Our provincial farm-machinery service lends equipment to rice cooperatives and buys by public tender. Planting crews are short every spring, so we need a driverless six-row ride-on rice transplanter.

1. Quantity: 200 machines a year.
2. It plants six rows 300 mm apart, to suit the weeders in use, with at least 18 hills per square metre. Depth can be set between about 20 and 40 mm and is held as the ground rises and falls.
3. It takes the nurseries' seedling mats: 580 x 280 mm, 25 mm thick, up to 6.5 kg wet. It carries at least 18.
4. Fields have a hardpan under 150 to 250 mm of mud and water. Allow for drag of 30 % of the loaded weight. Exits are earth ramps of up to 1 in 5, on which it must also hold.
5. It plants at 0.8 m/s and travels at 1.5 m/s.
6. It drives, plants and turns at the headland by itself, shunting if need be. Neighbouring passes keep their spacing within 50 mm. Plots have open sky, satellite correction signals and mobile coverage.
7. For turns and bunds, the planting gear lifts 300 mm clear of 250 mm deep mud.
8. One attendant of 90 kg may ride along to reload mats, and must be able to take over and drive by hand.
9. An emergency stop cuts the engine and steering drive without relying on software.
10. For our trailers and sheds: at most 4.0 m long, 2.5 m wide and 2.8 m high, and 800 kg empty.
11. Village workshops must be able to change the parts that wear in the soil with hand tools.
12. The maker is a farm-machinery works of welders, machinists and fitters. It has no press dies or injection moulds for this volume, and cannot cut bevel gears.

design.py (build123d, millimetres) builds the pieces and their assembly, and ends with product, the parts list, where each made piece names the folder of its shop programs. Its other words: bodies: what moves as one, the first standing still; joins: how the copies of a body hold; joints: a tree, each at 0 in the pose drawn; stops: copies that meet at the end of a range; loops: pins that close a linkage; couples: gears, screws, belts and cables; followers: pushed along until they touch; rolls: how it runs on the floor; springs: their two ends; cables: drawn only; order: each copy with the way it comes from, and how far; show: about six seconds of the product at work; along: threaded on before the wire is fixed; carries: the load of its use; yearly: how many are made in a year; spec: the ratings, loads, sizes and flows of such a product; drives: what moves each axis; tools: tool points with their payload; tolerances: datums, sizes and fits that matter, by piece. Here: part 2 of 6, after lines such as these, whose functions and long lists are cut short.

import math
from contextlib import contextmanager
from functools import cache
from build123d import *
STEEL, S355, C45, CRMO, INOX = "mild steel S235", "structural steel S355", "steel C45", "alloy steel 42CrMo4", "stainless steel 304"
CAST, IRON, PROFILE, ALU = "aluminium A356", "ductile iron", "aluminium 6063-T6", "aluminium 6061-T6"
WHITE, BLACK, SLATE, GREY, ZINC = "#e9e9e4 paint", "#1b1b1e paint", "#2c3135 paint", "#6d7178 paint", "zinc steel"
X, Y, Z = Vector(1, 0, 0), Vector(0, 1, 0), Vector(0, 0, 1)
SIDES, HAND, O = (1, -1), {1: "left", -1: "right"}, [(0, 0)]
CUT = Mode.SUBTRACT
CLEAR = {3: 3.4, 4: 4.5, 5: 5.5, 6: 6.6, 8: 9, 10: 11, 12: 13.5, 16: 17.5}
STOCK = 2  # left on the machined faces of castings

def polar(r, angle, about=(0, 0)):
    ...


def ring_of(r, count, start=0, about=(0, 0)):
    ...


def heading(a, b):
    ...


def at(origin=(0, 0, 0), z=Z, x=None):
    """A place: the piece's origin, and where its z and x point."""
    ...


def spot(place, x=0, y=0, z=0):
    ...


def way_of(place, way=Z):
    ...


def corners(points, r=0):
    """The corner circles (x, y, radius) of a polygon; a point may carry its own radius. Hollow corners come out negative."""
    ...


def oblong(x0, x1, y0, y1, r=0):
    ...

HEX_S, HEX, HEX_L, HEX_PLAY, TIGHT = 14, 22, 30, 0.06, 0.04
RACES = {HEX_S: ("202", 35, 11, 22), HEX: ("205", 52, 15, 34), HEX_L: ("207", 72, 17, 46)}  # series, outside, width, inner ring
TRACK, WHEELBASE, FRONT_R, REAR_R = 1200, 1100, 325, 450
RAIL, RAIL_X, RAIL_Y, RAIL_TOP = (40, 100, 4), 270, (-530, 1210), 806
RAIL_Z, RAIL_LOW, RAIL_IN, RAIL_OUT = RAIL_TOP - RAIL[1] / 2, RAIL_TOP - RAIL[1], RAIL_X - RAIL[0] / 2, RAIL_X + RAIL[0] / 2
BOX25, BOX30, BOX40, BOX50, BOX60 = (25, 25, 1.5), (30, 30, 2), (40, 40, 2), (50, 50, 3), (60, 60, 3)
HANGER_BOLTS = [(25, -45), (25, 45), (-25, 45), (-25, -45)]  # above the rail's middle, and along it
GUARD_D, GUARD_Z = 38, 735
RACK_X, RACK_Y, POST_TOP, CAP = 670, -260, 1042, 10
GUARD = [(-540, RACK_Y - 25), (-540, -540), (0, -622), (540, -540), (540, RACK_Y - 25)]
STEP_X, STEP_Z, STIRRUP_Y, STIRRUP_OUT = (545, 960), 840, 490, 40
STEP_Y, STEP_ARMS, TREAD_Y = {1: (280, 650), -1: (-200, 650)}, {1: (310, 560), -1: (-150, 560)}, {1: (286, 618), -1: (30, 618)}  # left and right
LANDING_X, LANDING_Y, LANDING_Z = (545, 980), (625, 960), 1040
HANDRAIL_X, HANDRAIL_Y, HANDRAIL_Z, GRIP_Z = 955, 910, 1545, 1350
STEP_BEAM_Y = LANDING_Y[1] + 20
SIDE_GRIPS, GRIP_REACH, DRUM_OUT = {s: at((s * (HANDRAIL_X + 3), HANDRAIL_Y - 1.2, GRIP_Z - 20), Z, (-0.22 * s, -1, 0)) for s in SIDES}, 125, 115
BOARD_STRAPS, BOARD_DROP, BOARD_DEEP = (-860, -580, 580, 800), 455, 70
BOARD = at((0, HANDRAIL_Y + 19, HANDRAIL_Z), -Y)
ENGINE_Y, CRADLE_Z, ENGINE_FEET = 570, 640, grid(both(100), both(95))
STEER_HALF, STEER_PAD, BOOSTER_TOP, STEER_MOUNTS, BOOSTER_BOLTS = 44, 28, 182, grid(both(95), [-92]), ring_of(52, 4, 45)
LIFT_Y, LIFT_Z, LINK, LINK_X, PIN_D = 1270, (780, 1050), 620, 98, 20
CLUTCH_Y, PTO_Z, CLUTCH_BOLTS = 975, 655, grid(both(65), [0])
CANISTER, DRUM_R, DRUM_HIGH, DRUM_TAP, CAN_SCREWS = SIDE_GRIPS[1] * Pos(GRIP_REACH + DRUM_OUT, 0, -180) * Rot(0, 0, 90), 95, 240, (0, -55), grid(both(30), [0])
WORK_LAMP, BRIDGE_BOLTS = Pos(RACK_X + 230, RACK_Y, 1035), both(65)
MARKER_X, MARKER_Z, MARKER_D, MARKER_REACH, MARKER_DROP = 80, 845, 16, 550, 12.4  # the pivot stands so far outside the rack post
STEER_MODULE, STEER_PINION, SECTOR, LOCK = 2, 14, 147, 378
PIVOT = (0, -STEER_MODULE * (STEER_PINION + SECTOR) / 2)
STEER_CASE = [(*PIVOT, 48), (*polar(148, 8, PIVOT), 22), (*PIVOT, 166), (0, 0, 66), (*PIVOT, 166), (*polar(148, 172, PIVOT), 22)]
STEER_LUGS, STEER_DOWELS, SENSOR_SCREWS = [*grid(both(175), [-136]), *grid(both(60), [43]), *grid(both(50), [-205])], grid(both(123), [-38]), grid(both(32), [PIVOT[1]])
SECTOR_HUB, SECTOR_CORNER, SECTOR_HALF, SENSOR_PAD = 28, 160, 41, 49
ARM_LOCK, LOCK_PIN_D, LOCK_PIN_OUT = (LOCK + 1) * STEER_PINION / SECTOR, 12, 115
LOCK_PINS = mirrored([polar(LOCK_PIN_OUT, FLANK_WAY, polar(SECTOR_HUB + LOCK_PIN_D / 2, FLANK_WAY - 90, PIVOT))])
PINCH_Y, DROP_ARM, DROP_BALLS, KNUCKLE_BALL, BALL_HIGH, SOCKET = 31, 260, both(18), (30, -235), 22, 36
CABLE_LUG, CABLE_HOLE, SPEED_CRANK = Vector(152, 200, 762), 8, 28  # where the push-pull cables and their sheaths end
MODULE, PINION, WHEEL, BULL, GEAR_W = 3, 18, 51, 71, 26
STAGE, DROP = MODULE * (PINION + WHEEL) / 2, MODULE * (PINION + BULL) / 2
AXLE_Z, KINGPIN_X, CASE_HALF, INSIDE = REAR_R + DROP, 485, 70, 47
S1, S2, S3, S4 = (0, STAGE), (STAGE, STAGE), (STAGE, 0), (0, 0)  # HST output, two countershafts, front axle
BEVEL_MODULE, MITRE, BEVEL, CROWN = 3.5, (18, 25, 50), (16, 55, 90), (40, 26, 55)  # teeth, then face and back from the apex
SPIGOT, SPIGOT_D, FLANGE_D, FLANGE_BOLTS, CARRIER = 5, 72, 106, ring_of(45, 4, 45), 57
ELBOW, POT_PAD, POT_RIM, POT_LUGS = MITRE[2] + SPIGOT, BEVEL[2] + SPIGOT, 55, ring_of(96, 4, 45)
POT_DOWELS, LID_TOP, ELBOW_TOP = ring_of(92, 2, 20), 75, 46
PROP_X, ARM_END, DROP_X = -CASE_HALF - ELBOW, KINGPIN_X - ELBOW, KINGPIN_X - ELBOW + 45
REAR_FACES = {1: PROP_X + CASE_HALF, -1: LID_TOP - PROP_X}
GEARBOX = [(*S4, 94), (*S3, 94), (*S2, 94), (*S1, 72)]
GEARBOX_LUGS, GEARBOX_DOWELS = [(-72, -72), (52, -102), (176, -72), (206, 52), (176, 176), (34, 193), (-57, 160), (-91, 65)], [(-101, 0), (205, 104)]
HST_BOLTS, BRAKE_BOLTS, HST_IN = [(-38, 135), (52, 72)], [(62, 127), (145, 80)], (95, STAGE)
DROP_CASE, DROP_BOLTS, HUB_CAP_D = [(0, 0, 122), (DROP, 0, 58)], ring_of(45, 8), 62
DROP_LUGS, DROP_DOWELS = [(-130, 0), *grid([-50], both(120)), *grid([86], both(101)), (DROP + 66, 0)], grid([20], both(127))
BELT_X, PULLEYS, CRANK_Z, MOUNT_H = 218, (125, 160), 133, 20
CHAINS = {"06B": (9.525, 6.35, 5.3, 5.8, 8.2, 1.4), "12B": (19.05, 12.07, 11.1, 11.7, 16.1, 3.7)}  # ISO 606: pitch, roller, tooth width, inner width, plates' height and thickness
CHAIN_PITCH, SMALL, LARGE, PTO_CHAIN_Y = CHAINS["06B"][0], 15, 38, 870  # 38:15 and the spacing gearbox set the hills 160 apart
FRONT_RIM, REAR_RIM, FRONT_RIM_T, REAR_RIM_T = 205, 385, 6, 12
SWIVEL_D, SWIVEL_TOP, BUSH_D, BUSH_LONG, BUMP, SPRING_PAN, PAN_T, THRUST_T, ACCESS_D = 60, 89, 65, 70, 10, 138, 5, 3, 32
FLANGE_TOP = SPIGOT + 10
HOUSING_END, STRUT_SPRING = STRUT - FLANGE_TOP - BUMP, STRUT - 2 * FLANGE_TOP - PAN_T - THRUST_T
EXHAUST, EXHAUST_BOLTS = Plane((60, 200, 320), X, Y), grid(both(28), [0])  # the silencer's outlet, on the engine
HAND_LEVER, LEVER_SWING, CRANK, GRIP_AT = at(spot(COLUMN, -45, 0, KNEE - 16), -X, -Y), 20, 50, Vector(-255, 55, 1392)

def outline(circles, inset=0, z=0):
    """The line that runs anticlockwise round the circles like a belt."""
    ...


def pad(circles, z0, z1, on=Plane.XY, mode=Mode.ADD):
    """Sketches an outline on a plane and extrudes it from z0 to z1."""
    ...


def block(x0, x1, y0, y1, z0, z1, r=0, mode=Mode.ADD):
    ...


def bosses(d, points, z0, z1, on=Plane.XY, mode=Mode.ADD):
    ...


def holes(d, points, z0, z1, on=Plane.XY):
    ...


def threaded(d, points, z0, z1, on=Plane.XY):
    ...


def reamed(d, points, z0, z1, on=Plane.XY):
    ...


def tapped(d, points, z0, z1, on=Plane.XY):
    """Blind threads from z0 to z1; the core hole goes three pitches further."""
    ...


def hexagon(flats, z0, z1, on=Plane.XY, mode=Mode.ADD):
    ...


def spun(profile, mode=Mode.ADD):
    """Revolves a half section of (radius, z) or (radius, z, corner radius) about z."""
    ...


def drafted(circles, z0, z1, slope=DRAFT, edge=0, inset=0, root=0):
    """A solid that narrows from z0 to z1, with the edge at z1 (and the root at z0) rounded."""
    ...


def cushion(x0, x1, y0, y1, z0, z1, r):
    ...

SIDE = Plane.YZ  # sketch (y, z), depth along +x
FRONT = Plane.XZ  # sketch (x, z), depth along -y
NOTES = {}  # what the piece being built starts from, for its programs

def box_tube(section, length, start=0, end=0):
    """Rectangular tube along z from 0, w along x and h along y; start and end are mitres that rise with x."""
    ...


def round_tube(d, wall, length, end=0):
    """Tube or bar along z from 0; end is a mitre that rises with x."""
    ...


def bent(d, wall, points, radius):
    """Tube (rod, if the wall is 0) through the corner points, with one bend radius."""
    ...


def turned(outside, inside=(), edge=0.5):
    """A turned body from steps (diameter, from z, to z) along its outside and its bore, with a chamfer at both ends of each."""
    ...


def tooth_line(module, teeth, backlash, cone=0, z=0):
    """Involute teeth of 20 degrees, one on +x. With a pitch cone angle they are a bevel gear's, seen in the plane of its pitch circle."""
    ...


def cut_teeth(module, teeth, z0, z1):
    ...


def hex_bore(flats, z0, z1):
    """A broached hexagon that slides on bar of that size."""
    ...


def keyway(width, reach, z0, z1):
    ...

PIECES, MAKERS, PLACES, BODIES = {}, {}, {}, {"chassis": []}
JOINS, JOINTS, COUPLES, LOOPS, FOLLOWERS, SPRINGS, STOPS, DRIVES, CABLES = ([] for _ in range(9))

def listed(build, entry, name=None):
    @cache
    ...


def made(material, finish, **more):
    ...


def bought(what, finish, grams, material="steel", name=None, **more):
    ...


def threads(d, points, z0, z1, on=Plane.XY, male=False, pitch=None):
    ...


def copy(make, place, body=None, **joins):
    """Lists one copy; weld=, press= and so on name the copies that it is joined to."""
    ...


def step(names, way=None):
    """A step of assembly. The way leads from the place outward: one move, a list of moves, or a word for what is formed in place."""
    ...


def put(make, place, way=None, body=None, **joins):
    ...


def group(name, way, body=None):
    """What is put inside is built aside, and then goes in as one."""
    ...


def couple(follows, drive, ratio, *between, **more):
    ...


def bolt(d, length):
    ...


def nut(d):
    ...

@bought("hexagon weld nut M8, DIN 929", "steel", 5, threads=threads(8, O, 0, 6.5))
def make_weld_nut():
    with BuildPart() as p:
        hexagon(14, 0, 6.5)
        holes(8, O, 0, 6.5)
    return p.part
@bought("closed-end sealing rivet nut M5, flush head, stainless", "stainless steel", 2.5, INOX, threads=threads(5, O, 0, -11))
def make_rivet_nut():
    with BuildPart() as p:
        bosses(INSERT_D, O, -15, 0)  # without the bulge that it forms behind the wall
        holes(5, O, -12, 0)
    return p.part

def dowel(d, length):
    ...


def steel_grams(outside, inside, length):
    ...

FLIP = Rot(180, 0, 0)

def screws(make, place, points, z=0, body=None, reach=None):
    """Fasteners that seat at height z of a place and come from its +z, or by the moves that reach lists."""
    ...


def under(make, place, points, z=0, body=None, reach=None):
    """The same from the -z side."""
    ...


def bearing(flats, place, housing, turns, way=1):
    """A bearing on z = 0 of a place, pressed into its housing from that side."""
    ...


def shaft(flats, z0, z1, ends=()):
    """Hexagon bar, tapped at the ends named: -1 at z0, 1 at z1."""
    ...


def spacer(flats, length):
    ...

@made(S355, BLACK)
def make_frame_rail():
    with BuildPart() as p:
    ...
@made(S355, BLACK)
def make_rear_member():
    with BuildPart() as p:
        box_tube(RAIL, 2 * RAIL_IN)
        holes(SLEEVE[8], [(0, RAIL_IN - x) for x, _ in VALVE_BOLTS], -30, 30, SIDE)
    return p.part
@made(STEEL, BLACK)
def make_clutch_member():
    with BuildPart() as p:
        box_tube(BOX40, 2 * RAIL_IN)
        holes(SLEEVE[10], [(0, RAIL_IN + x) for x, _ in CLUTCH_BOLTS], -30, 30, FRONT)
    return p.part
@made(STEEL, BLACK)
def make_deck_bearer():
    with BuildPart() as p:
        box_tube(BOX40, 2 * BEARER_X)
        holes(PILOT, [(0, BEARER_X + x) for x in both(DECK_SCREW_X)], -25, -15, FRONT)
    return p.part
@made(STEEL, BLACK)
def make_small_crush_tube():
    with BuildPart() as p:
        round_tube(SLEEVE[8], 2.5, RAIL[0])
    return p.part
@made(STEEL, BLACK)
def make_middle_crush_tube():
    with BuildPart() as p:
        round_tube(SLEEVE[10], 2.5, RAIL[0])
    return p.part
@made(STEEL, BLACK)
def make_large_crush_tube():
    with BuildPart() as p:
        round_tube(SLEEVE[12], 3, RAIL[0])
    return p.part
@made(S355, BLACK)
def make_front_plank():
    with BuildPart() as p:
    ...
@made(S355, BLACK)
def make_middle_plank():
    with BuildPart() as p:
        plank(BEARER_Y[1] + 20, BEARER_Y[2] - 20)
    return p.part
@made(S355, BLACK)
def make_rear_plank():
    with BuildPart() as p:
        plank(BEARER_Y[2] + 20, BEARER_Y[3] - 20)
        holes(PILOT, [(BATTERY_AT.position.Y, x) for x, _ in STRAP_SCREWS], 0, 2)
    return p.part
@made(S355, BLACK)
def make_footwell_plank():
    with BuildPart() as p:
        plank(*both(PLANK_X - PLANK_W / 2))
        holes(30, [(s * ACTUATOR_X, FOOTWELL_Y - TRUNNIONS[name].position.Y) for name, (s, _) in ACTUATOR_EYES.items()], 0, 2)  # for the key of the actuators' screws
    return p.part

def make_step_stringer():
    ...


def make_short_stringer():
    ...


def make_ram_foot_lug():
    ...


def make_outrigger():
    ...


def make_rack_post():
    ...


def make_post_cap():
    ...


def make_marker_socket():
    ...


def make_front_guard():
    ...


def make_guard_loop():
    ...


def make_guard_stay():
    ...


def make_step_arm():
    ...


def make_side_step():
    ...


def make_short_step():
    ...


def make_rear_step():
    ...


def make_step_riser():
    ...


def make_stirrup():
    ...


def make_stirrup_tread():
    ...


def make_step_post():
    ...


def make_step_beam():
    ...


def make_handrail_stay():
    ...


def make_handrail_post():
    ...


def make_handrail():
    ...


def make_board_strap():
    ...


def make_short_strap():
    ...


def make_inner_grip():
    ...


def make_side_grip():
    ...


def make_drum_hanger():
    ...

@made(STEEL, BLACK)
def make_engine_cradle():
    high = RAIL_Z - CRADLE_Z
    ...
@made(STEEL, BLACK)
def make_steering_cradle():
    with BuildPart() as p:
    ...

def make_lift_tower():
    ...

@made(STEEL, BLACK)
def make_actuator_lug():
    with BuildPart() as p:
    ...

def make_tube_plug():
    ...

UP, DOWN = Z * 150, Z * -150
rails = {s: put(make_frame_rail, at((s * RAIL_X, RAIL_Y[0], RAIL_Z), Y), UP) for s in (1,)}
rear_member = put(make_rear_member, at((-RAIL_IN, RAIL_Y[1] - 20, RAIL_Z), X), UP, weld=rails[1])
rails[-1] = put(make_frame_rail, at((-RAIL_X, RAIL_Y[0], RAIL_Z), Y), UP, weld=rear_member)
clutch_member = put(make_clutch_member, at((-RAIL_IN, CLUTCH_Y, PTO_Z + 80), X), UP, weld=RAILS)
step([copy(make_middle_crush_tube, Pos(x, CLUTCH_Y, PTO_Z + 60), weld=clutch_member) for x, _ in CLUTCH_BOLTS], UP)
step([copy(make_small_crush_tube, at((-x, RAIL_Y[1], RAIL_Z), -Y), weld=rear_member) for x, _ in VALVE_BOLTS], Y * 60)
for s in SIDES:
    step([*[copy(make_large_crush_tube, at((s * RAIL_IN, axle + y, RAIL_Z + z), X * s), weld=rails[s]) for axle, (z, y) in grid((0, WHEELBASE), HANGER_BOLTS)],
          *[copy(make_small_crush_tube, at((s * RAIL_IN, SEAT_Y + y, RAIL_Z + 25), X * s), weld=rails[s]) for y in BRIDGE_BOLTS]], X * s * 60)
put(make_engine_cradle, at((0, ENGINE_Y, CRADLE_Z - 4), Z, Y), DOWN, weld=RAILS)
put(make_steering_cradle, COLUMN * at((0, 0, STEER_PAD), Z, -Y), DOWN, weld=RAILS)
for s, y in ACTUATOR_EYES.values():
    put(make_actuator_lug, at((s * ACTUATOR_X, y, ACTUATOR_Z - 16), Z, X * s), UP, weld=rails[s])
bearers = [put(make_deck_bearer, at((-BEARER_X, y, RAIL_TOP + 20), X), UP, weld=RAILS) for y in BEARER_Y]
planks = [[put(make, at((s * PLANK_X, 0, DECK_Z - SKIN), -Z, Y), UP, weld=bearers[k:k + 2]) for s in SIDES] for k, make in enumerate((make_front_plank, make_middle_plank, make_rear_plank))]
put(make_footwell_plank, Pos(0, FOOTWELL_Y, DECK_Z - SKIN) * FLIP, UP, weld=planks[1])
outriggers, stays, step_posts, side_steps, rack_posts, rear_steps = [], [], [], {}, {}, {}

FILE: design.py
for s in SIDES:
    put(make_lift_tower, at((s * (LINK_X + 22) - 3, LIFT_Y, 0), X), Y * 150, weld=rear_member)
    put(make_ram_foot_lug, at((s * 18 - 5, LIFT_Y, 0), X), Y * 150, weld=rear_member)
    outriggers.append(put(make_outrigger, at((s * RAIL_OUT, RACK_Y, RAIL_LOW + 25), X * s), DOWN, weld=rails[s]))
    rack_posts[s] = put(make_rack_post, Pos(s * RACK_X, RACK_Y, RAIL_LOW - 10), X * s * 100, weld=outriggers[-1])
    put(make_post_cap, Pos(s * RACK_X, RACK_Y, POST_TOP), UP, weld=rack_posts[s])
    stays.append(put(make_guard_stay, Pos(s * (RAIL_OUT + 25), RAIL_Y[0] + 20, RAIL_LOW), DOWN, weld=rails[s]))
    step_posts.append(put(make_step_post, Pos(s * RAIL_X, STEP_BEAM_Y, RAIL_TOP), UP, weld=rails[s]))
sockets = {s: put(make_marker_socket, at((s * (RACK_X + 25), RACK_Y, MARKER_Z), X * s), X * s * 100, weld=rack_posts[s]) for s in SIDES}
guard = put(make_front_guard, Pos(0, 0, GUARD_Z), Y * -400, weld=outriggers + stays)
step_beam = put(make_step_beam, at((-LANDING_X[1], STEP_BEAM_Y, LANDING_Z - 15), X), UP, weld=step_posts)
hand_posts = []
for s in SIDES:
    run = (Vector(GUARD[2 + s]) - Vector(GUARD[2])).normalized()
    put(make_guard_loop, at(Vector(*GUARD[2], GUARD_Z - 5) + run * 285, Z, run * s) * Pos(0, -GUARD_D / 2 - 6.9, 8), Y * -100, weld=guard)
    arms = [put(make_step_arm, at((0, y + 2.5 * s, 0), Y * -s, X * s), DOWN, weld=rails[s]) for y in STEP_ARMS[s]]
    stringer = put(make_short_stringer if s > 0 else make_step_stringer, at((s * (sum(STEP_X) / 2 + 10), STEP_ARMS[s][0] + 2.5, STEP_Z - 14.5), Y), UP, weld=arms)
    side_steps[s] = put(make_short_step if s > 0 else make_side_step, at((s * sum(STEP_X) / 2, 0, STEP_Z), -Z, Y), UP, weld=[*arms, stringer])
    stirrup = put(make_stirrup, at((s * (STEP_X[1] - 30), STIRRUP_Y, STEP_Z - 2), Z, X * s), DOWN, weld=side_steps[s])
    put(make_stirrup_tread, at((s * (STEP_X[1] - 30 + STIRRUP_OUT), STIRRUP_Y, STEP_Z - 250), -Z, Y), Z * 50, weld=stirrup)
    risers = [put(make_step_riser, Pos(s * x, LANDING_Y[0] + 12.5, STEP_Z), UP, weld=side_steps[s]) for x in (660, 745, 830, 915)]
    rear_steps[s] = put(make_rear_step, at((s * sum(LANDING_X) / 2, 0, LANDING_Z), -Z, Y), UP, weld=[*risers, step_beam])
    put(make_handrail_stay, at((s * HANDRAIL_X, LANDING_Y[1], LANDING_Z - 17), -Y), Z * -60, weld=[step_beam, rear_steps[s]])
    hand_posts.append(put(make_handrail_post, Pos(s * HANDRAIL_X, HANDRAIL_Y, LANDING_Z), UP, weld=rear_steps[s]))
    put(make_inner_grip, at((s * HANDRAIL_X, HANDRAIL_Y, GRIP_Z), Z, X * -s), UP, weld=[hand_posts[-1], rear_steps[s]])
    grip = put(make_side_grip, SIDE_GRIPS[s], UP, weld=[hand_posts[-1], rear_steps[s]])
    if s > 0:
        put(make_drum_hanger, CANISTER * Pos(0, 0, -4), Y * -50, weld=grip)
handrail = put(make_handrail, at((-HANDRAIL_X - 25, HANDRAIL_Y, HANDRAIL_Z), X), UP, weld=hand_posts)
step([copy(make, BOARD * Pos(x, 0), weld=handrail) for x, make in zip(BOARD_STRAPS, [make_board_strap] * 3 + [make_short_strap])], Y * 30)


@made(STEEL, BLACK)
def make_centre_marker():
    with BuildPart() as p:
        bent(8, 0, [(0, 0, 0), (0, 0, 200), (0, 60, 360), (0, 200, 620)], 200)
    return p.part


@made(STEEL, WHITE)
def make_marker_holder():
    with BuildPart() as p:
        turned([(20, 0, 28)], [(8.2, 0, 28)])
        threaded(6, [(0, 16)], 0, 12, FRONT)
    return p.part


@made(STEEL, SLATE)
def make_peg():
    with BuildPart() as p:
        round_tube(6, 0, 26)
    return p.part


@made(STEEL, SLATE)
def make_pivot_eye():
    with BuildPart() as p:
        turned([(24, -10, 10)], [(8.2, -10, 10)])
    return p.part


@bought("friction washer 8.2 x 24 x 2, polyurethane", "black rubber", 1, "rubber")
def make_friction_washer():
    with BuildPart() as p:
        turned([(24, 0, 2)], [(8.2, 0, 2)], 0)
    return p.part


@bought("large washer ISO 7093 M8", ZINC, 6)
def make_pivot_washer():
    with BuildPart() as p:
        turned([(24, 0, 2)], [(8.4, 0, 2)], 0)
    return p.part


@made(S355, SLATE)
def make_marker_arm():
    with BuildPart() as p:
        round_tube(MARKER_D, 2, MARKER_REACH - 30)
    return p.part


@made(STEEL, SLATE)
def make_marker_tab():
    with BuildPart() as p:
        pad([(0, 0, 23), (60, MARKER_DROP, 10)], 0, 4)
        holes(8.2, O, 0, 4)
    return p.part


@made(STEEL, "#a9a63c paint")
def make_side_marker():
    with BuildPart() as p:
        round_tube(10, 0, 490)
    return p.part


@made(STEEL, BLACK)
def make_cable_lug():
    with BuildPart() as p:
        pad([(0, 0, 10), (RAIL_IN - CABLE_LUG.X, -10, 0), (RAIL_IN - CABLE_LUG.X, 10, 0)], 0, 8)
        holes(CABLE_HOLE, O, 0, 8)
    return p.part


def friction_pivot(place, length, grip):
    """The bolt of an eye that is centred on a place and lies, over a friction washer, under a wall so thick."""
    screws(bolt(8, length), place, O, 12 + grip)
    under(make_pivot_washer, place, O, -10, reach=20)
    under(nut(8), place, O, -12, reach=20)


@made(STEEL, SLATE)
def make_lamp_arm():
    with BuildPart() as p:
        box_tube(BOX25, 250)
        holes(CLEAR[8], [(0, 205)], -20, 20, FRONT)
    return p.part


put(make_lamp_arm, at((RACK_X + 25, RACK_Y, WORK_LAMP.position.Z - 12.5), X), X * 50, weld=rack_posts[1])
MARKER = Pos(0, GUARD[2][1] + 1.4, GUARD_Z + GUARD_D / 2)
put(make_marker_holder, MARKER, UP, weld=guard)
SWING = at((-RACK_X - MARKER_X, RACK_Y, MARKER_Z - 32), Z, -X)
FOLD = SWING * at((MARKER_REACH, MARKER_D / 2 - 12, -MARKER_DROP), Y, -X)
pegs = step([copy(make_peg, SWING * Pos(*q, 12) * FLIP, weld=sockets[-1]) for q in ((24, -MARKER_D / 2 - 3), (-MARKER_D / 2 - 3, 14))], Z * -30)
for s in SIDES:
    put(make_cable_lug, at((s * CABLE_LUG.X, CABLE_LUG.Y, CABLE_LUG.Z), Y, X * s), X * -s * 30, weld=rails[s])
for s in SIDES:
    put(make_tube_plug, at((s * (HANDRAIL_X + 25), HANDRAIL_Y, HANDRAIL_Z), X * s), X * s * 30, press=handrail)


# ================================================================ drive train
GEARS = {}  # pitch radius and teeth


def toothed(module, teeth):
    def note(make):
        GEARS[make.title] = module * teeth / 2, teeth
        return make
    return note


def place_of(name):
    title, _, number = name.rpartition("-")
    return PLACES[title][int(number) - 1]


def pitch_point(a, ra, b, rb):
    if abs(way_of(a).dot(way_of(b))) < 0.5:
        return a.position + way_of(a) * rb + way_of(b) * ra
    span = b.position - a.position
    return a.position + (span - way_of(a) * span.dot(way_of(a))).normalized() * ra


def timed(make, place, mate, mate_place):
    """The place, turned so that the gear's teeth fall between its mate's."""
    (ra, na), (rb, nb) = GEARS[mate.title], GEARS[make.title]
    point = pitch_point(mate_place, ra, place, rb)
    a, b = (heading((0, 0), tuple(spot(q.inverse(), *point))) for q in (mate_place, place))
    ta, tb = (way_of(q).cross(point - q.position) for q in (mate_place, place))
    return place * Rot(0, 0, b + math.copysign(360, ta.dot(tb)) * (0.5 - a * na / 360) / nb)


def mesh(follower, driver):
    """Couples the joints of two gears by their teeth."""
    joints = [next(j for j in JOINTS if name in BODIES.get(j["moves"], ())) for name in (follower, driver)]
    (rb, nb), (ra, na) = (GEARS[name.rpartition("-")[0]] for name in (follower, driver))
    point = pitch_point(place_of(driver), ra, place_of(follower), rb)
    tb, ta = (j["axis"].cross(point - j["at"]) for j in joints)
    couple(joints[0]["name"], joints[1]["name"], math.copysign(na / nb, ta.dot(tb)), follower, driver)


def tub(plan, depth, wall, lugs, lug_r, flange, posts=(), pads=(), columns=(), edge=3):
    """One half of a cast case, open at z = 0. Posts (x, y, r, top) stand inside on its floor, pads (plan, top) outside."""
    s = math.copysign(1, depth)
    face = -s * STOCK
    whole = drafted(plan, face, depth, edge=wall + edge).fuse(
        drafted(plan, face, s * (flange - 2), inset=-2), *[drafted([(*q, lug_r)], face, s * flange) for q in lugs],
        *[drafted(shape, depth - s * (wall - 1), top + s * STOCK) for shape, top in pads],
        *[drafted([(*q, r)], face, top) for points, r, top in columns for q in points]).clean()
    room = drafted(plan, face, depth - s * wall, edge=edge, inset=wall)
    for x, y, r, top in posts:
        room -= drafted([(x, y, r)], depth, top)
    casting(whole, room, drafted(plan, face, face - s * 15, inset=wall), face, s)
    NOTES.update(heavy=[*[(*q, 2 * lug_r + 6) for q in lugs], *[(x, y, min(2 * r, 60)) for x, y, r, _ in posts]])
    faced(0, Plane(at(z=Z * -s)))
    faced(abs(pads[0][1] if pads else depth), Plane(at(z=Z * s)))


def casting(whole, room, prints, parting, pull):
    add(whole - room)
    NOTES.update(whole=whole, room=room, prints=prints, parting=parting * pull, pull=Z * pull)


def faced(z, on=Plane.XY, area=None):
    """Mills away all that stands above z of a plane."""
    pad(oblong(*area or (-600, 600, -600, 600)), z, z + 20, on, CUT)
    NOTES.setdefault("faces", []).append((on, z, area))


def seat(flats, points, mouth, bottom, through=2):
    """A bearing seat, with a relief (or a way right through) behind its shoulder."""
    outside = RACES[flats][1]
    reamed(outside, points, mouth, bottom)
    holes(outside - 8, points, bottom, bottom + math.copysign(through, bottom - mouth))


def spur(module, teeth, outside, z0, z1, flats, light=None):
    turned(outside, edge=0)
    cut_teeth(module, teeth, z0, z1)
    hex_bore(flats, outside[0][1], outside[-1][2])
    if light:
        holes(light[0], ring_of(light[1], 6), z0, z1)


def tip_d(module, teeth):
    return module * (teeth + 2)


def bevel_gear(size, mate, width, hub):
    """Straight bevel teeth; the apex is at the origin."""
    m, (teeth, face, back) = BEVEL_MODULE, size
    cone = math.atan2(teeth, mate[0])
    r, h, toe = m * teeth / 2, m * mate[0] / 2, 1 - width / (m * math.hypot(teeth, mate[0]) / 2)
    tip, heel = ((r + k * m * math.cos(cone), h - k * m * math.sin(cone)) for k in (1.2, -2))
    add(Solid.make_loft([tooth_line(m * k, teeth, 0.08 * m * k, math.degrees(cone), h * k) for k in (0.45, 1.5)], ruled=True))
    spun([(0, face), (heel[0] * toe, face), (tip[0] * toe, tip[1] * toe), tip, heel, (0, heel[1])], Mode.INTERSECT)
    bosses(hub, O, heel[1], back)
    hex_bore(HEX, 0, back)


@toothed(BEVEL_MODULE, MITRE[0])
@bought("mitre gear m3.5 z18, hardened, 22 hexagon bore", "steel", 230)
def make_mitre_gear():
    with BuildPart() as p:
        bevel_gear(MITRE, MITRE, 14, 33)
    return p.part


@toothed(BEVEL_MODULE, BEVEL[0])
@bought("bevel pinion m3.5 z16, hardened, 22 hexagon bore", "steel", 260)
def make_bevel_pinion():
    with BuildPart() as p:
        bevel_gear(BEVEL, CROWN, 18, 33)
    return p.part


@toothed(BEVEL_MODULE, CROWN[0])
@bought("bevel wheel m3.5 z40, hardened, 22 hexagon bore", "steel", 1150)
def make_crown_wheel():
    with BuildPart() as p:
        bevel_gear(CROWN, BEVEL, 18, 33)
    return p.part


@toothed(BEVEL_MODULE, CROWN[0])
@bought("limited-slip bevel differential with crown wheel m3.5 z40, 22 hexagon sockets", "steel", 2900)
def make_rear_differential():
    with BuildPart() as p:
        add(make_crown_wheel())
        spun([(0, 15 - LID_TOP), (16.5, 15 - LID_TOP), (16.5, -40), (40, -40, 16), (40, CROWN[1] + 1), (0, CROWN[1] + 1)])
        for s in SIDES:
            hex_bore(HEX, s, s * LID_TOP)
    return p.part


@toothed(MODULE, PINION)
@made(CRMO, "steel")
def make_spur_pinion():
    with BuildPart() as p:
        spur(MODULE, PINION, [(33, 0, 1), (tip_d(MODULE, PINION), 1, GEAR_W)], 1, GEAR_W, HEX)
    return p.part


@toothed(MODULE, WHEEL)
@made(CRMO, "steel")
def make_spur_wheel():
    with BuildPart() as p:
        spur(MODULE, WHEEL, [(33, 0, 4), (tip_d(MODULE, WHEEL), 4, 22), (33, 22, GEAR_W)], 4, 22, HEX, (32, 42))
    return p.part


@toothed(MODULE, WHEEL)
@made(CRMO, "steel")
def make_final_wheel():
    with BuildPart() as p:
        spur(MODULE, WHEEL, [(tip_d(MODULE, WHEEL), 2, 24)], 2, 24, 41, (24, 46))
    return p.part


@toothed(MODULE, BULL)
@made(CRMO, "steel")
def make_bull_wheel():
    with BuildPart() as p:
        spur(MODULE, BULL, [(45, -21, -12), (tip_d(MODULE, BULL), -12, 12), (45, 12, 21)], -12, 12, HEX_L - HEX_PLAY - TIGHT, (50, 64))
    return p.part


@toothed(BEVEL_MODULE, MITRE[0])
@bought("mitre gear m3.5 z18, hardened, 35 journal, 22 sliding hexagon bore", "steel", 300)
def make_sleeve_gear():
    with BuildPart() as p:
        bevel_gear(MITRE, MITRE, 14, 42)
        bosses(35, O, MITRE[2], MITRE[2] + 14)
        hex_bore(HEX, 0, MITRE[2] + 14)
    return p.part


GEAR_BEARING, GEAR_TRACK = "deep-groove ball bearing 6007-2RS, 35 x 62 x 14", [(22, 0), (22, 5), (24, 7), (22, 9), (22, 14)]


@bought(GEAR_BEARING, "steel", 100)
def make_gear_bearing_outer():
    with BuildPart() as p:
        spun([(31, 14), (31, 0), *[(r + 0.1, z) for r, z in GEAR_TRACK]])
    return p.part


@bought(GEAR_BEARING, "steel", 55)
def make_gear_bearing_inner():
    with BuildPart() as p:
        spun([(17.5, 14), (17.5, 0), *GEAR_TRACK])
    return p.part


@made(C45, BLACK)
def make_kingpin_housing():
    ceiling = HOUSING_END - 4.5 - BUSH_LONG
    with BuildPart() as p:
        turned([(SPIGOT_D - 0.04, 0, SPIGOT), (FLANGE_D, SPIGOT, FLANGE_TOP), (75, FLANGE_TOP, HOUSING_END)], [(62, 0, 14), (55, 14, ceiling), (BUSH_D, ceiling, HOUSING_END)])
        holes(CLEAR[8], FLANGE_BOLTS, 0, 20)
    return p.part


@bought("wrapped bronze bush 60 x 65 x 70 with grease pockets, ISO 3547", "brass", 290, "bronze")
def make_kingpin_bush():
    with BuildPart() as p:
        turned([(BUSH_D, 0, BUSH_LONG)], [(SWIVEL_D, 0, BUSH_LONG)])
    return p.part


@bought("wiper ring 60 x 65 x 4, steel cased, nbr", "black rubber", 6, "rubber NBR")
def make_wiper_ring():
    with BuildPart() as p:
        turned([(BUSH_D, 0, 4)], [(SWIVEL_D + 2, 0, 2), (SWIVEL_D - 0.08, 2, 4)], 0)
    return p.part


@made(S355, BLACK)
def make_swivel_post():
    with BuildPart() as p:
        turned([(SPIGOT_D - 0.04, 0, SPIGOT), (FLANGE_D, SPIGOT, FLANGE_TOP), (SWIVEL_D - 0.08, FLANGE_TOP, SWIVEL_TOP)], [(52, 0, 15), (44, 15, SWIVEL_TOP - 27), (52, SWIVEL_TOP - 27, SWIVEL_TOP)])
        holes(CLEAR[8], FLANGE_BOLTS, 0, 20)
    return p.part


@made(S355, BLACK)
def make_spring_pan():
    with BuildPart() as p:
        bosses(SPRING_PAN, O, 0, PAN_T)
        holes(76, O, 0, PAN_T)
        for x, y in FLANGE_BOLTS:
            pad([(x / 2, y / 2, CLEAR[8] / 2), (x, y, CLEAR[8] / 2)], 0, PAN_T, mode=CUT)
    return p.part


@bought("thrust washer 105 x 136 x 3, PTFE-lined bronze", "brass", 150, "bronze")
def make_thrust_washer():
    with BuildPart() as p:
        turned([(136, 0, THRUST_T)], [(105, 0, THRUST_T)], 0)
    return p.part


@bought("compression spring 134 x 12, 4.5 coils, ground ends, 45 N/mm, free length 97", BLACK, 1400, "spring steel")
def make_suspension_spring():
    with BuildPart() as p:
        round_tube(134, 12, STRUT_SPRING)
    return p.part


@bought("sealing cap 32 x 7, steel cased, nbr", "black rubber", 10, "rubber NBR")
def make_sealing_cap():
    with BuildPart() as p:
        bosses(ACCESS_D, O, -7, 0)
        holes(ACCESS_D - 4, O, -7, -2)
    return p.part


@bought("pressed steel grease cap 62", ZINC, 55)
def make_grease_cap():
    r = HUB_CAP_D / 2 + TIGHT
    with BuildPart() as p:
        spun([(r - 1, -6), (r, -6), (r, 0), (r + 2, 0), (r + 2, 2), (r, 2), (r, 12, 5), (0, 12), (0, 11), (r - 1, 11, 4)])
    return p.part


@made(S355, BLACK)
def make_steering_arm():
    with BuildPart() as p:
        pad([(0, 0, SPRING_PAN / 2), (-75, -110, -60), (*KNUCKLE_BALL, 17), (102, -88, -60)], 0, 10)
        holes(FLANGE_D + 0.3, O, 0, 10)
        NOTES.update(blank=p.part)
        threaded(12, [KNUCKLE_BALL], 0, 10)
    return p.part


def spacer_of(flats, length):
    def build():
        with BuildPart() as p:
            spacer(flats, length)
        return p.part
    name = f"Spacer {flats}x{length:.0f}"
    return MAKERS.get(name) or listed(build, dict(folder=name.lower().replace(" ", "_"), material=STEEL, finish=ZINC), name)


def gearbox_half(s, pads, bolts):
    posts = [(*q, 33, s * (INSIDE + 1)) for q in (S2, S3, S4)] + [(*q, 14, s * (INSIDE + 3)) for q in FLANGE_BOLTS + bolts]
    tub(GEARBOX, s * (CASE_HALF - 2), 6, GEARBOX_LUGS + GEARBOX_DOWELS, 12, 16, posts, [(pads, s * CASE_HALF)])
    reamed(6, GEARBOX_DOWELS, 0, s * 16)
    threaded(8, FLANGE_BOLTS, s * INSIDE, s * CASE_HALF)


@made(CAST, "aluminium")
def make_gearbox_left():
    with BuildPart() as p:
        gearbox_half(1, [(*S4, 62), (60, 80, 30), (*S1, 61)], HST_BOLTS)
        seat(HEX, [S2, S3], INSIDE, INSIDE + 15)
        seat(HEX, [S4], INSIDE, INSIDE + 15, 10)
        reamed(64, [S1], INSIDE, CASE_HALF)
        threaded(10, HST_BOLTS, INSIDE, CASE_HALF)
        holes(CLEAR[8], GEARBOX_LUGS, 0, 16)
    return p.part


@made(CAST, "aluminium")
def make_gearbox_right():
    with BuildPart() as p:
        gearbox_half(-1, [(*S4, 62), (*S3, 62), (*S2, 62)], BRAKE_BOLTS)
        seat(HEX, [S2, S3, S4], -INSIDE, -INSIDE - 15, 10)
        holes(CLEAR[8], ring_of(45, 4, 45, S3), -INSIDE, -CASE_HALF)
        threaded(8, BRAKE_BOLTS, -INSIDE, -CASE_HALF)
        threaded(8, GEARBOX_LUGS, 0, -16)
    return p.part


@made(IRON, BLACK)
def make_elbow_case():
    plan = corners([(-48, -ELBOW_TOP - 3, 10), (ELBOW + 3, -ELBOW_TOP - 3, 3), (ELBOW + 3, ELBOW + 3, 3), (-48, ELBOW + 3, 3)])
    cores = [Solid.make_cylinder(34, ELBOW + 28 + reach, Plane(way * -reach, z_dir=way)) for way, reach in ((X, -30), (Y, -30))]
    chamber = cushion(-39, 36, -39, 36, -39, 39, 12)
    with BuildPart() as p:
        casting(drafted(plan, 0, 48, edge=2) + drafted(plan, 0, -48, edge=2), chamber.fuse(*cores), chamber.fuse(*cores), 0, 1)
        faced(48)
        for way in (X, Y):
            face = Plane(at(z=way, x=Z))
            faced(ELBOW, face)
            reamed(SPIGOT_D, O, 20, ELBOW, face)
            tapped(8, FLANGE_BOLTS, ELBOW, ELBOW - 17, face)
        top = Plane(at(z=-Y, x=Z))
        faced(ELBOW_TOP, top)
        reamed(ACCESS_D, O, 30, ELBOW_TOP, top)  # for the kingpin's end bolt
    return p.part


def bevel_case():
    face, side = POT_RIM + STOCK, Plane(at(z=Y))
    whole = drafted([(0, 0, 86)], face, -57, edge=10).fuse(
        drafted([(0, 0, 58)], -52, -CASE_HALF - STOCK), drafted(oblong(-50, 50, 40, POT_PAD + 5, 6), face, -48),
        *[drafted([(*q, 12)], face, POT_RIM - 18) for q in POT_LUGS + POT_DOWELS]).clean()
    casting(whole, drafted([(0, 0, 79)], face, -50, edge=4), drafted([(0, 0, 79)], face, face + 15), face, -1)
    NOTES.update(heavy=[(*q, 30) for q in POT_LUGS + POT_DOWELS])
    faced(POT_RIM)
    faced(CASE_HALF, Plane(FLIP))
    faced(POT_PAD, side)
    seat(HEX, O, -CASE_HALF, -CROWN[2], 10)
    tapped(8, FLANGE_BOLTS, -CASE_HALF, 12 - CASE_HALF)
    reamed(SPIGOT_D, O, 62, POT_PAD, side)
    tapped(8, FLANGE_BOLTS, POT_PAD, POT_PAD - 16, side)
    threaded(8, POT_LUGS, POT_RIM - 18, POT_RIM)
    reamed(6, POT_DOWELS, POT_RIM - 18, POT_RIM)


def bevel_lid():
    face = POT_RIM - STOCK
    whole = drafted([(0, 0, 86)], face, POT_RIM + 7, edge=3).fuse(drafted([(0, 0, 58)], face, LID_TOP + STOCK), *[drafted([(*q, 12)], face, POT_RIM + 10) for q in POT_LUGS + POT_DOWELS]).clean()
    add(whole)
    NOTES.update(whole=whole, parting=face, pull=Z)
    faced(-POT_RIM, Plane(FLIP))
    faced(LID_TOP)
    seat(HEX, O, LID_TOP, LID_TOP - 15, 10)
    holes(CLEAR[8], POT_LUGS, POT_RIM, LID_TOP)
    reamed(6, POT_DOWELS, POT_RIM, LID_TOP)


@made(CAST, "aluminium")
def make_bevel_case():
    with BuildPart() as p:
        bevel_case()
    return p.part


@made(CAST, "aluminium")
def make_bevel_lid():
    with BuildPart() as p:
        bevel_lid()
        threaded(8, FLANGE_BOLTS, POT_RIM, LID_TOP)
    return p.part


@made(IRON, BLACK)
def make_knuckle_case():
    with BuildPart() as p:
        bevel_case()
    return p.part


@made(IRON, BLACK)
def make_knuckle_lid():
    with BuildPart() as p:
        bevel_lid()
    return p.part


@made(C45, BLACK)
def make_bearing_carrier():
    with BuildPart() as p:
        turned([(SPIGOT_D - 0.04, 0, SPIGOT), (FLANGE_D, SPIGOT, SPIGOT + 10), (64, SPIGOT + 10, CARRIER)], [(52, 0, 15), (44, 15, CARRIER - 15), (52, CARRIER - 15, CARRIER)])
        holes(CLEAR[8], FLANGE_BOLTS, 0, 20)
    return p.part


def axle_end(bolts):
    turned([(SPIGOT_D - 0.04, 0, SPIGOT), (FLANGE_D, SPIGOT, SPIGOT + 10), (60, SPIGOT + 10, 45)], [(52, 0, 15), (44, 15, 45)])
    holes(CLEAR[8], bolts, 0, 20)


@made(S355, BLACK)
def make_axle_end():
    with BuildPart() as p:
        axle_end(FLANGE_BOLTS)
    return p.part


@made(S355, BLACK)
def make_rear_axle_end():
    with BuildPart() as p:
        axle_end(DROP_BOLTS)
    return p.part


@made(S355, BLACK)
def make_axle_flange():
    with BuildPart() as p:
        block(-46, 46, -46, 46, 0, 10, 12)
        holes(44, O, 0, 10)
        holes(CLEAR[8], FLANGE_BOLTS, 0, 10)
    return p.part


@made(S355, BLACK)
def make_axle_tube():
    with BuildPart() as p:
        round_tube(60, 4, ARM_END - 50 - CASE_HALF)
    return p.part


@made(S355, BLACK)
def make_long_axle_tube():
    with BuildPart() as p:
        round_tube(60, 4, ARM_END - 50 - REAR_FACES[1])
    return p.part


@made(S355, BLACK)
def make_short_axle_tube():
    with BuildPart() as p:
        round_tube(60, 4, ARM_END - 50 - REAR_FACES[-1])
    return p.part


@made(S355, BLACK)
def make_axle_hanger():
    bolts = [(RAIL_Z - AXLE_Z + z, y) for z, y in HANGER_BOLTS]
    with BuildPart() as p:
        pad([*[(*q, 22) for q in bolts[:3]], (0, 0, 48), (*bolts[3], 22)], 0, 8)
        holes(60.3, O, 0, 8)
        holes(CLEAR[12], bolts, 0, 8)
    return p.part


@made(CRMO, "blackened steel")
def make_brake_shaft():
    with BuildPart() as p:
        shaft(HEX, -104, INSIDE + 16)
    return p.part


@made(CRMO, "blackened steel")
def make_countershaft():
    with BuildPart() as p:
        shaft(HEX, PROP_X + MITRE[1], INSIDE + 16, [-1])
    return p.part


@made(CRMO, "blackened steel")
def make_half_shaft():
    with BuildPart() as p:
        shaft(HEX, MITRE[1], KINGPIN_X - 2, [-1])
    return p.part


@made(CRMO, "blackened steel")
def make_kingpin():
    with BuildPart() as p:
        shaft(HEX, MITRE[1] - BUMP, AXLE_Z - FRONT_R - BEVEL[1] - 0.5, SIDES)
    return p.part


@made(CRMO, "blackened steel")
def make_propeller_shaft():
    with BuildPart() as p:
        shaft(HEX, MITRE[1], WHEELBASE - STAGE - BEVEL[1], SIDES)
    return p.part


@made(CRMO, "blackened steel")
def make_front_stub_axle():
    with BuildPart() as p:
        shaft(HEX, -CASE_HALF, 139.5, SIDES)
    return p.part


@made(CRMO, "blackened steel")
def make_long_rear_shaft():
    with BuildPart() as p:
        shaft(HEX, 2, DROP_X - PROP_X + 42)
    return p.part


@made(CRMO, "blackened steel")
def make_short_rear_shaft():
    with BuildPart() as p:
        shaft(HEX, 2, DROP_X + PROP_X + 42)
    return p.part


@made(CRMO, "blackened steel")
def make_rear_stub_axle():
    with BuildPart() as p:
        shaft(HEX_L, -38, 149.5, SIDES)
    return p.part


@made(CAST, "#2b2b2e paint")
def make_drop_case():
    with BuildPart() as p:
        tub(DROP_CASE, -43, 6, DROP_LUGS + DROP_DOWELS, 12, 16, [(0, 0, 44, -22), (DROP, 0, 62, -29)], [([(0, 0, 46), (DROP, 0, 54)], -45)])
        reamed(RACES[HEX_L][1], O, -21, -38)
        reamed(HUB_CAP_D, O, -38, -45)
        reamed(SPIGOT_D, [(DROP, 0)], -45, -25)
        threaded(8, [(DROP + x, y) for x, y in DROP_BOLTS], -45, -29)
        threaded(8, DROP_LUGS, 0, -16)
        reamed(6, DROP_DOWELS, 0, -16)
    return p.part


@made(CAST, "#2b2b2e paint")
def make_drop_cover():
    with BuildPart() as p:
        tub(DROP_CASE, 40, 6, DROP_LUGS + DROP_DOWELS, 12, 16, [(0, 0, 44, 22), (DROP, 0, 33, 27)], [([(0, 0, 45), (DROP, 0, 34)], 49)])
        reamed(72, O, 21, 38)
        reamed(62, O, 38, 49)
        seat(HEX, [(DROP, 0)], 26, 41)
        holes(CLEAR[8], DROP_LUGS, 0, 16)
        reamed(6, DROP_DOWELS, 0, 16)
    return p.part


@made(S355, BLACK)
def make_front_hub():
    disc = TRACK / 2 - KINGPIN_X - 3
    with BuildPart() as p:
        turned([(33, LID_TOP, LID_TOP + 3), (50, LID_TOP + 3, disc - 12), (90, disc - 12, disc), (64, disc, 140)])
        hex_bore(HEX, LID_TOP, 140)
    return p.part


@made(S355, BLACK)
def make_front_disc():
    with BuildPart() as p:
        bosses(2 * (FRONT_RIM - FRONT_RIM_T) - 0.2, O, 0, 6)
        holes(64.3, O, 0, 6)
        for a in range(0, 360, 90):
            pad(corners([(*polar(112, a), 60), (*polar(172, a - 34), 12), (*polar(190, a), 150), (*polar(172, a + 34), 12)]), 0, 6, mode=CUT)
    return p.part


def hoop(radius, width, t):
    bosses(2 * radius, O, -width / 2, width / 2)
    holes(2 * (radius - t), O, -width, width)
    NOTES.update(hoop=(radius, width, t))


@made(S355, BLACK)
def make_front_rim():
    with BuildPart() as p:
        hoop(FRONT_RIM, 60, FRONT_RIM_T)
    return p.part


@made(S355, BLACK)
def make_rear_hub():
    with BuildPart() as p:
        turned([(45, 38, 56), (58, 56, 108), (80, 108, 120), (64, 120, 150)])
        hex_bore(HEX_L, 38, 150)
    return p.part


@made(S355, BLACK)
def make_rear_spider():
    points = [q for a in (0, 120, 240) for q in (polar(REAR_RIM + 5, a - 2), polar(REAR_RIM + 5, a + 2), (*polar(62, a + 60), 50))]
    with BuildPart() as p:
        pad(corners(points), 0, 10)
        bosses(2 * (REAR_RIM - REAR_RIM_T) - 0.2, O, 0, 10, mode=Mode.INTERSECT)
        holes(64.3, O, 0, 10)
    return p.part


@made(S355, BLACK)
def make_rear_rim():
    with BuildPart() as p:
        hoop(REAR_RIM, 40, REAR_RIM_T)
    return p.part


def lugs(count, turn, root, top, wide, z0, z1):
    """Tread lugs round a tyre; wide is the half angle at the root."""
    with BuildSketch(Plane.XY.offset(z0)) as tread:
        for a in (turn + 360 * k / count for k in range(count)):
            add(Face(outline(corners([polar(root, a - wide), polar(top + 2, a - wide / 3), polar(top + 2, a + wide / 3), polar(root, a + wide)]))))
        Circle(top, mode=Mode.INTERSECT)
    extrude(tread.sketch, amount=z1 - z0, dir=Z)


@bought("solid lugged paddy tyre 650 x 90, to be vulcanised onto its rim", "black rubber", 12500, "rubber NR")
def make_front_tyre():
    with BuildPart() as p:
        spun([(FRONT_RIM, -30), (236, -44, 30), (284, -36, 22), (284, 36, 22), (236, 44, 30), (FRONT_RIM, 30)])
        lugs(15, 0, 246, FRONT_R, 7.5, 2, 45)
        lugs(15, 360 / 30, 246, FRONT_R, 7.5, -45, -2)
    return p.part


@bought("solid paddy tyre 900 x 110 with paddles, to be vulcanised onto its rim", "black rubber", 10000, "rubber NR")
def make_rear_tyre():
    with BuildPart() as p:
        spun([(REAR_RIM, -20), (405, -26, 20), (430, -16, 10), (430, 16, 10), (405, 26, 20), (REAR_RIM, 20)])
        lugs(10, 0, REAR_RIM + 4, REAR_R, 3, -52, 52)
        for turn in (12, 24):
            lugs(10, turn, 415, REAR_R, 4, -17, 17)
    return p.part


@bought("limited-slip bevel differential, 22 hexagon sockets", "blackened steel", 1500)
def make_differential():
    with BuildPart() as p:
        spun([(0, -INSIDE), (16.5, -INSIDE), (16.5, 3), (44, 3, 3), (44, 44, 12), (16.5, 44), (16.5, INSIDE), (0, INSIDE)])
        hexagon(41 + HEX_PLAY + TIGHT, -19, 3)
        for s in SIDES:
            hex_bore(HEX, s, s * INSIDE)
    return p.part


HST = "hydrostatic transmission: variable pump and piston motor 16 cm3, 9 kW, 25 N m, 33 N m peak, with lift pump, relief valve and filter"
ENGINE = "air-cooled single-cylinder petrol motor 400 cc, 8.3 kW at 3600 rpm, electric start, pulse fuel pump, 12 V 20 A alternator"
BRAKE = "wet multi-plate brake 90 N m with cam lever"
TRUNNIONS = {"speed": Pos(115, 40, 742), "brake": Pos(-100, STAGE, 742)}

@bought(HST, GREY, 9000, "aluminium")
def make_hst_case():
    with BuildPart() as p:
        pad([(*HST_BOLTS[0], 14), (-30, 70, 14), (*HST_BOLTS[1], 16), (40, 142, 14)], CASE_HALF, CASE_HALF + 12)
        bosses(63.96, [S1], CASE_HALF - 6, CASE_HALF + 40)
        add(cushion(-22, 150, 86, 158.5, 96, 198, 10))
        add(cushion(72, 146, 56, 120, 100, 194, 10))
        bosses(60, [HST_IN], 190, BELT_X - 16)
        holes(30.1, [S1], 60, 110)
        holes(25.1, [HST_IN], BELT_X - 58, BELT_X)
        holes(CLEAR[10], HST_BOLTS, CASE_HALF, CASE_HALF + 12)
        holes(20.1, [(40, 115)], -160, -135, FRONT)
    return p.part


@bought(HST, "steel", 400, threads=threads(10, O, INSIDE - GEAR_W, INSIDE - 6))
def make_hst_output():
    with BuildPart() as p:
        bosses(30, O, INSIDE, 109.9)
        hexagon(HEX + HEX_PLAY + TIGHT, INSIDE - GEAR_W, INSIDE)
        tapped(10, O, INSIDE - GEAR_W, INSIDE - 6)
    return p.part


def keyed_end():
    """A 25 shaft end with its 8 x 7 key (DIN 6885), for a pulley centred on z = 0."""
    bosses(25, O, -57.9, 12.5)
    bosses(32, O, -15.9, -13)
    block(9, 15.5, -4, 4, -11, 11)
    tapped(10, O, 12.5, -8)


@bought(HST, "steel", 270, threads=threads(10, O, 12.5, -8))
def make_hst_input():
    with BuildPart() as p:
        keyed_end()
    return p.part


@bought(HST, "steel", 110, threads=threads(6, O, 27.5, 11.5))
def make_hst_trunnion():
    with BuildPart() as p:
        bosses(20, O, -23.4, 22)
        shaft(HEX_S, 22, 27.5, [1])
    return p.part


EXHAUST_FLANGE = [(*EXHAUST_BOLTS[0], 12), (0, 0, 22), (*EXHAUST_BOLTS[1], 12), (0, 0, 22)]


@made(INOX, "stainless steel")
def make_exhaust_flange():
    with BuildPart() as p:
        pad(EXHAUST_FLANGE, 0, 6)
        holes(25, O, 0, 6)
        holes(CLEAR[8], EXHAUST_BOLTS, 0, 6)
    return p.part


@made(INOX, "stainless steel")
def make_tail_pipe():
    with BuildPart() as p:
        bent(28, 1.5, [(0, 6, 0), (0, 100, 0), (0, 10, -330), (0, 75, -440)], 45)  # out under the frame
    return p.part


@bought(ENGINE, "#45474d paint", 33000, "aluminium", threads=threads(8, EXHAUST_BOLTS, 0, -14, EXHAUST))
def make_engine():
    with BuildPart() as p:
        block(-120, 120, -115, 115, 0, 14, 15)
        add(cushion(-85, 165, -78, 78, 10, 225, 28))  # crankcase
        bosses(290, [(0, CRANK_Z + 25)], -185, -125, SIDE)  # fan shroud
        bosses(150, [(0, CRANK_Z)], -205, -80, SIDE)
        bosses(70, [(0, CRANK_Z)], 160, BELT_X - 16, SIDE)
        block(-25, 85, -50, 50, 220, 345, 20)  # cylinder and its fins
        for z in range(235, 340, 15):
            block(-45, 105, -70, 70, z, z + 4, 20)
        add(cushion(-30, 90, -55, 55, 340, 395, 14))  # rocker cover
        add(cushion(-170, -25, -150, -45, 300, 390, 18))  # air cleaner
        bosses(110, [(135, 320)], -70, 170, SIDE)  # silencer
        bosses(36, [(30, 320)], -100, -40, FRONT)
        bosses(66, [(100, 150)], -70, 70, SIDE)  # starter
        pad(EXHAUST_FLANGE, -25, 0, EXHAUST)
        holes(25, O, -25, 0, EXHAUST)
        holes(8, EXHAUST_BOLTS, -14, 0, EXHAUST)
        holes(25.1, [(0, CRANK_Z)], BELT_X - 58, BELT_X, SIDE)
        holes(CLEAR[10], ENGINE_FEET, 0, 14)
    return p.part


@bought(ENGINE, "steel", 270, threads=threads(10, O, 12.5, -8))
def make_crankshaft():
    with BuildPart() as p:
        keyed_end()
    return p.part


@bought("rubber buffer 40 x 20 with two M10 studs", "black rubber", 75, threads=threads(10, O, 0, -16, male=True) + threads(10, O, MOUNT_H, MOUNT_H + 26, male=True))
def make_engine_mount():
    with BuildPart() as p:
        turned([(10, -16, 0), (40, 0, MOUNT_H), (10, MOUNT_H, MOUNT_H + 26)])
    return p.part


def vee(r, deep):
    """The B section about its pitch radius."""
    low = 8.5 - deep * math.tan(math.radians(20))
    return [(r + 4.2, -8.5), (r + 4.2 - deep, -low), (r + 4.2 - deep, low), (r + 4.2, 8.5)]


def pulley(d):
    side = [(12.5, 13), (25, 13), (25, 4), (d / 2 - 16, 4), (d / 2 - 16, 12), (d / 2 + 4.2, 12)]
    spun([(r, -z) for r, z in side] + vee(d / 2, 15) + side[::-1])
    keyway(8, 15.8, -13, 13)


@bought("V-pulley SPB 125, bore 25, keyway 8", "blackened steel", 1200, "cast iron")
def make_engine_pulley():
    with BuildPart() as p:
        pulley(PULLEYS[0])
    return p.part


@bought("V-pulley SPB 160, bore 25, keyway 8", "blackened steel", 1800, "cast iron")
def make_hst_pulley():
    with BuildPart() as p:
        pulley(PULLEYS[1])
    return p.part


CRANK_AT, INPUT_AT = Vector(BELT_X, ENGINE_Y, CRADLE_Z + MOUNT_H + CRANK_Z), Vector(BELT_X, HST_IN[0], AXLE_Z + HST_IN[1])


@bought("cogged V-belt BX, 17 x 11, pitch length 1420", "black rubber", 260, "rubber", flexible=True)
def make_drive_belt():
    line = outline([(0, 0, PULLEYS[0] / 2), ((CRANK_AT - INPUT_AT).length, 0, PULLEYS[1] / 2)])
    with BuildPart() as p:
        sweep(Plane(line @ 0, x_dir=(line % 0).cross(Z), z_dir=line % 0) * Face(outline(corners(vee(0, 11)))), line)
    return p.part


@bought(BRAKE, GREY, 1100, "aluminium")
def make_brake_case():
    with BuildPart() as p:
        pad([(*BRAKE_BOLTS[0], 11), (*S2, 38), (*BRAKE_BOLTS[1], 11), (*S2, 38)], -CASE_HALF - 10, -CASE_HALF)
        bosses(74, [S2], -116, -CASE_HALF)
        bosses(28, [(STAGE, -100)], -158.5, -130, FRONT)
        holes(16.1, [(STAGE, -100)], -158.5, -138, FRONT)
        holes(60.2, [S2], -105, -CASE_HALF - 3)
        holes(30, [S2], -105, -CASE_HALF)
        holes(CLEAR[8], BRAKE_BOLTS, -CASE_HALF - 10, -CASE_HALF)
    return p.part


@bought(BRAKE, "steel", 340)
def make_brake_plates():
    with BuildPart() as p:
        bosses(34, O, -104.9, -CASE_HALF - 3.1)
        for z in range(-102, -76, 5):
            bosses(60, O, z, z + 2.5)
        hex_bore(HEX, -105, -CASE_HALF)
    return p.part


@bought(BRAKE, ZINC, 160, threads=threads(6, [(85, 0)], 28, 18))
def make_brake_lever():
    with BuildPart() as p:
        bosses(16, O, -20.4, 20)
        pad([(0, 0, 12), (85, 0, 9)], 18, 28)
        holes(6, [(85, 0)], 18, 28)
        holes(5, [(CRANK, 0)], 18, 28)
    return p.part


def pitch_r(teeth, size):
    return CHAINS[size][0] / 2 / math.sin(math.pi / teeth)


@cache
def sprocket(teeth, flats, size="06B"):
    pitch, roller, width = CHAINS[size][:3]
    r, scale = pitch_r(teeth, size), pitch / CHAIN_PITCH

    @bought(f"sprocket {size}-1, {teeth} teeth, {flats} hexagon bore", "steel", steel_grams(2 * r, flats, width) + steel_grams(flats + 8, flats, 18), name=f"Sprocket {teeth}x{flats}")
    def build():
        with BuildPart() as p:
            with BuildSketch() as plate:
                Circle(r + 2 * scale)
                with PolarLocations(r, teeth):
                    add(Face(outline([(0, 0, roller / 2 + 0.03), (4 * scale, 0, 5 * scale)])), mode=CUT)
            extrude(plate.sketch, amount=width / 2, both=True)
            bosses(RACES[flats][3] - 1, O, -12, 12)
            hex_bore(flats, -12, 12)
        return p.part
    return build


def chain(first, second, span, turn=0, size="06B"):
    """Roller chain round two sprockets, whose gaps point turn degrees off +x."""
    pitch, roller, _, inner, high, plates = CHAINS[size]
    wheels = [(0, 0, pitch_r(first, size)), (span, 0, pitch_r(second, size))]
    edge = math.degrees(math.acos((wheels[0][2] - wheels[1][2]) / span))
    wraps = [[polar(r, a, (x, 0)) for a in (turn + 360 * k / n for k in range(-2 * n, 2 * n)) if a0 <= a <= a1]
             for (x, _, r), n, a0, a1 in zip(wheels, (first, second), (edge, -edge), (360 - edge, edge))]
    rollers = wraps[0] + wraps[1]
    for s in SIDES:
        a, b = (Vector(polar(r, s * edge, (x, 0))) for x, _, r in wheels)
        rollers += [a + (b - a).normalized() * pitch * k for k in range(3, int((b - a).length / pitch) - 1)]
    band = Face(outline(wheels, -high / 2), [outline(wheels, high / 2)])
    for z in (inner / 2, -inner / 2 - plates):
        extrude(Pos(0, 0, z) * band, amount=plates, dir=Z)
    bosses(roller, rollers, -inner / 2, inner / 2)


@bought("roller chain 06B-1, 58 pitches", "blackened steel", 220)
def make_take_off_chain():
    with BuildPart() as p:
        chain(LARGE, SMALL, math.hypot(PROP_X, PTO_Z - AXLE_Z))
    return p.part


def on_shaft(make, place, z, body, way, **joins):
    """Slides a piece along the z of a place, from its + or - side by that many millimetres."""
    return put(make, place * Pos(0, 0, z), way_of(place) * way, body, **joins)


def carrier(name, place, shaft_place, body, turns, way):
    inner = at(place.position, way_of(place), way_of(shaft_place, X))
    with group(name, way, body):
        housing = put(make_bearing_carrier, place)
        bearing(HEX, inner, housing, turns, -1)
        bearing(HEX, inner * Pos(0, 0, CARRIER - 15), housing, turns)


def capped(elbow):
    mouth = place_of(elbow) * at((0, -ELBOW_TOP, 0), -Y)
    put(make_sealing_cap, mouth, way_of(mouth) * 12, press=elbow)


def axle_arm(name, s, y, start, tube, make_end=make_axle_end):
    """Flange, tube, hanger and bearing end, welded; start is where the flange lies."""
    out = at((0, y, AXLE_Z), X * s, Z)
    with group(name, X * s * 750):
        pipe = put(tube, out * Pos(0, 0, start + 10))
        on_shaft(make_axle_hanger, out, RAIL_OUT, None, 150, weld=pipe)
        on_shaft(make_axle_flange, out, start, None, -50, weld=pipe)
        end = put(make_end, out * Pos(0, 0, ARM_END + SPIGOT) * FLIP, X * s * 50, weld=pipe)
    screws(bolt(8, 20), out, FLANGE_BOLTS, start + 10)
    return end


def bevel_box(case, crown, turns, make_case=make_bevel_case, make_lid=make_bevel_lid, make_wheel=make_crown_wheel):
    """Case, crown wheel, lid and both bearings; the shaft goes in afterwards."""
    housing = put(make_case, case)
    bearing(HEX, crown * FLIP * Pos(0, 0, -CASE_HALF), housing, turns, -1)
    wheel = put(make_wheel, crown, way_of(case) * 130, turns)
    if make_wheel is make_crown_wheel:
        on_shaft(spacer_of(HEX, CROWN[1] + LID_TOP - 15), case, -CROWN[1], turns, 100)
    step([copy(dowel(6, 20), case * Pos(*q, POT_RIM - 12), press=housing) for q in POT_DOWELS], way_of(case) * 30)
    lid = on_shaft(make_lid, case, 0, None, 40)
    screws(bolt(8, 25), case, POT_LUGS, POT_RIM + 10)
    bearing(HEX, crown * FLIP * Pos(0, 0, LID_TOP - 15), lid, turns)
    return wheel


def outward(place, s):
    return place if s > 0 else place * FLIP


# ================================================================ steering, speed and brake
@made(CAST, "aluminium")
def make_steering_case():
    with BuildPart() as p:
        tub(STEER_CASE, -20, 5, STEER_LUGS + STEER_DOWELS, 11, 14, [(*q, 12, -11) for q in LOCK_PINS], [([(*PIVOT, 36)], -STEER_HALF)])
        seat(HEX, [PIVOT], -10, -38, 10)
        threaded(8, STEER_LUGS, 0, -14)
        reamed(6, STEER_DOWELS, 0, -14)
        reamed(LOCK_PIN_D, LOCK_PINS, 0, -20)
    return p.part


@made(CAST, "aluminium")
def make_steering_cover():
    with BuildPart() as p:
        tub(STEER_CASE, 20, 5, STEER_LUGS + STEER_DOWELS, 11, 14, [(*q, 12, 11) for q in LOCK_PINS],
            [([(*PIVOT, 40)], SENSOR_PAD), ([(0, 0, 61)], STEER_PAD), *[([(*q, 14)], STEER_PAD) for q in STEER_MOUNTS]])
        faced(STEER_PAD, area=(-130, 130, -116, 80))
        seat(HEX, [PIVOT], 10, 38)
        holes(32, [PIVOT], 38, SENSOR_PAD)
        reamed(56, O, 10, STEER_PAD)
        threaded(8, STEER_MOUNTS + BOOSTER_BOLTS, 12, STEER_PAD)
        tapped(5, SENSOR_SCREWS, SENSOR_PAD, SENSOR_PAD - 11)
        holes(CLEAR[8], STEER_LUGS, 0, 14)
        reamed(6, STEER_DOWELS, 0, 14)
        reamed(LOCK_PIN_D, LOCK_PINS, 0, 20)
    return p.part


@toothed(STEER_MODULE, STEER_PINION)
@made(CRMO, "steel")
def make_steering_pinion():
    with BuildPart() as p:
        spur(STEER_MODULE, STEER_PINION, [(tip_d(STEER_MODULE, STEER_PINION), -11, 11)], -11, 11, HEX_S)
    return p.part
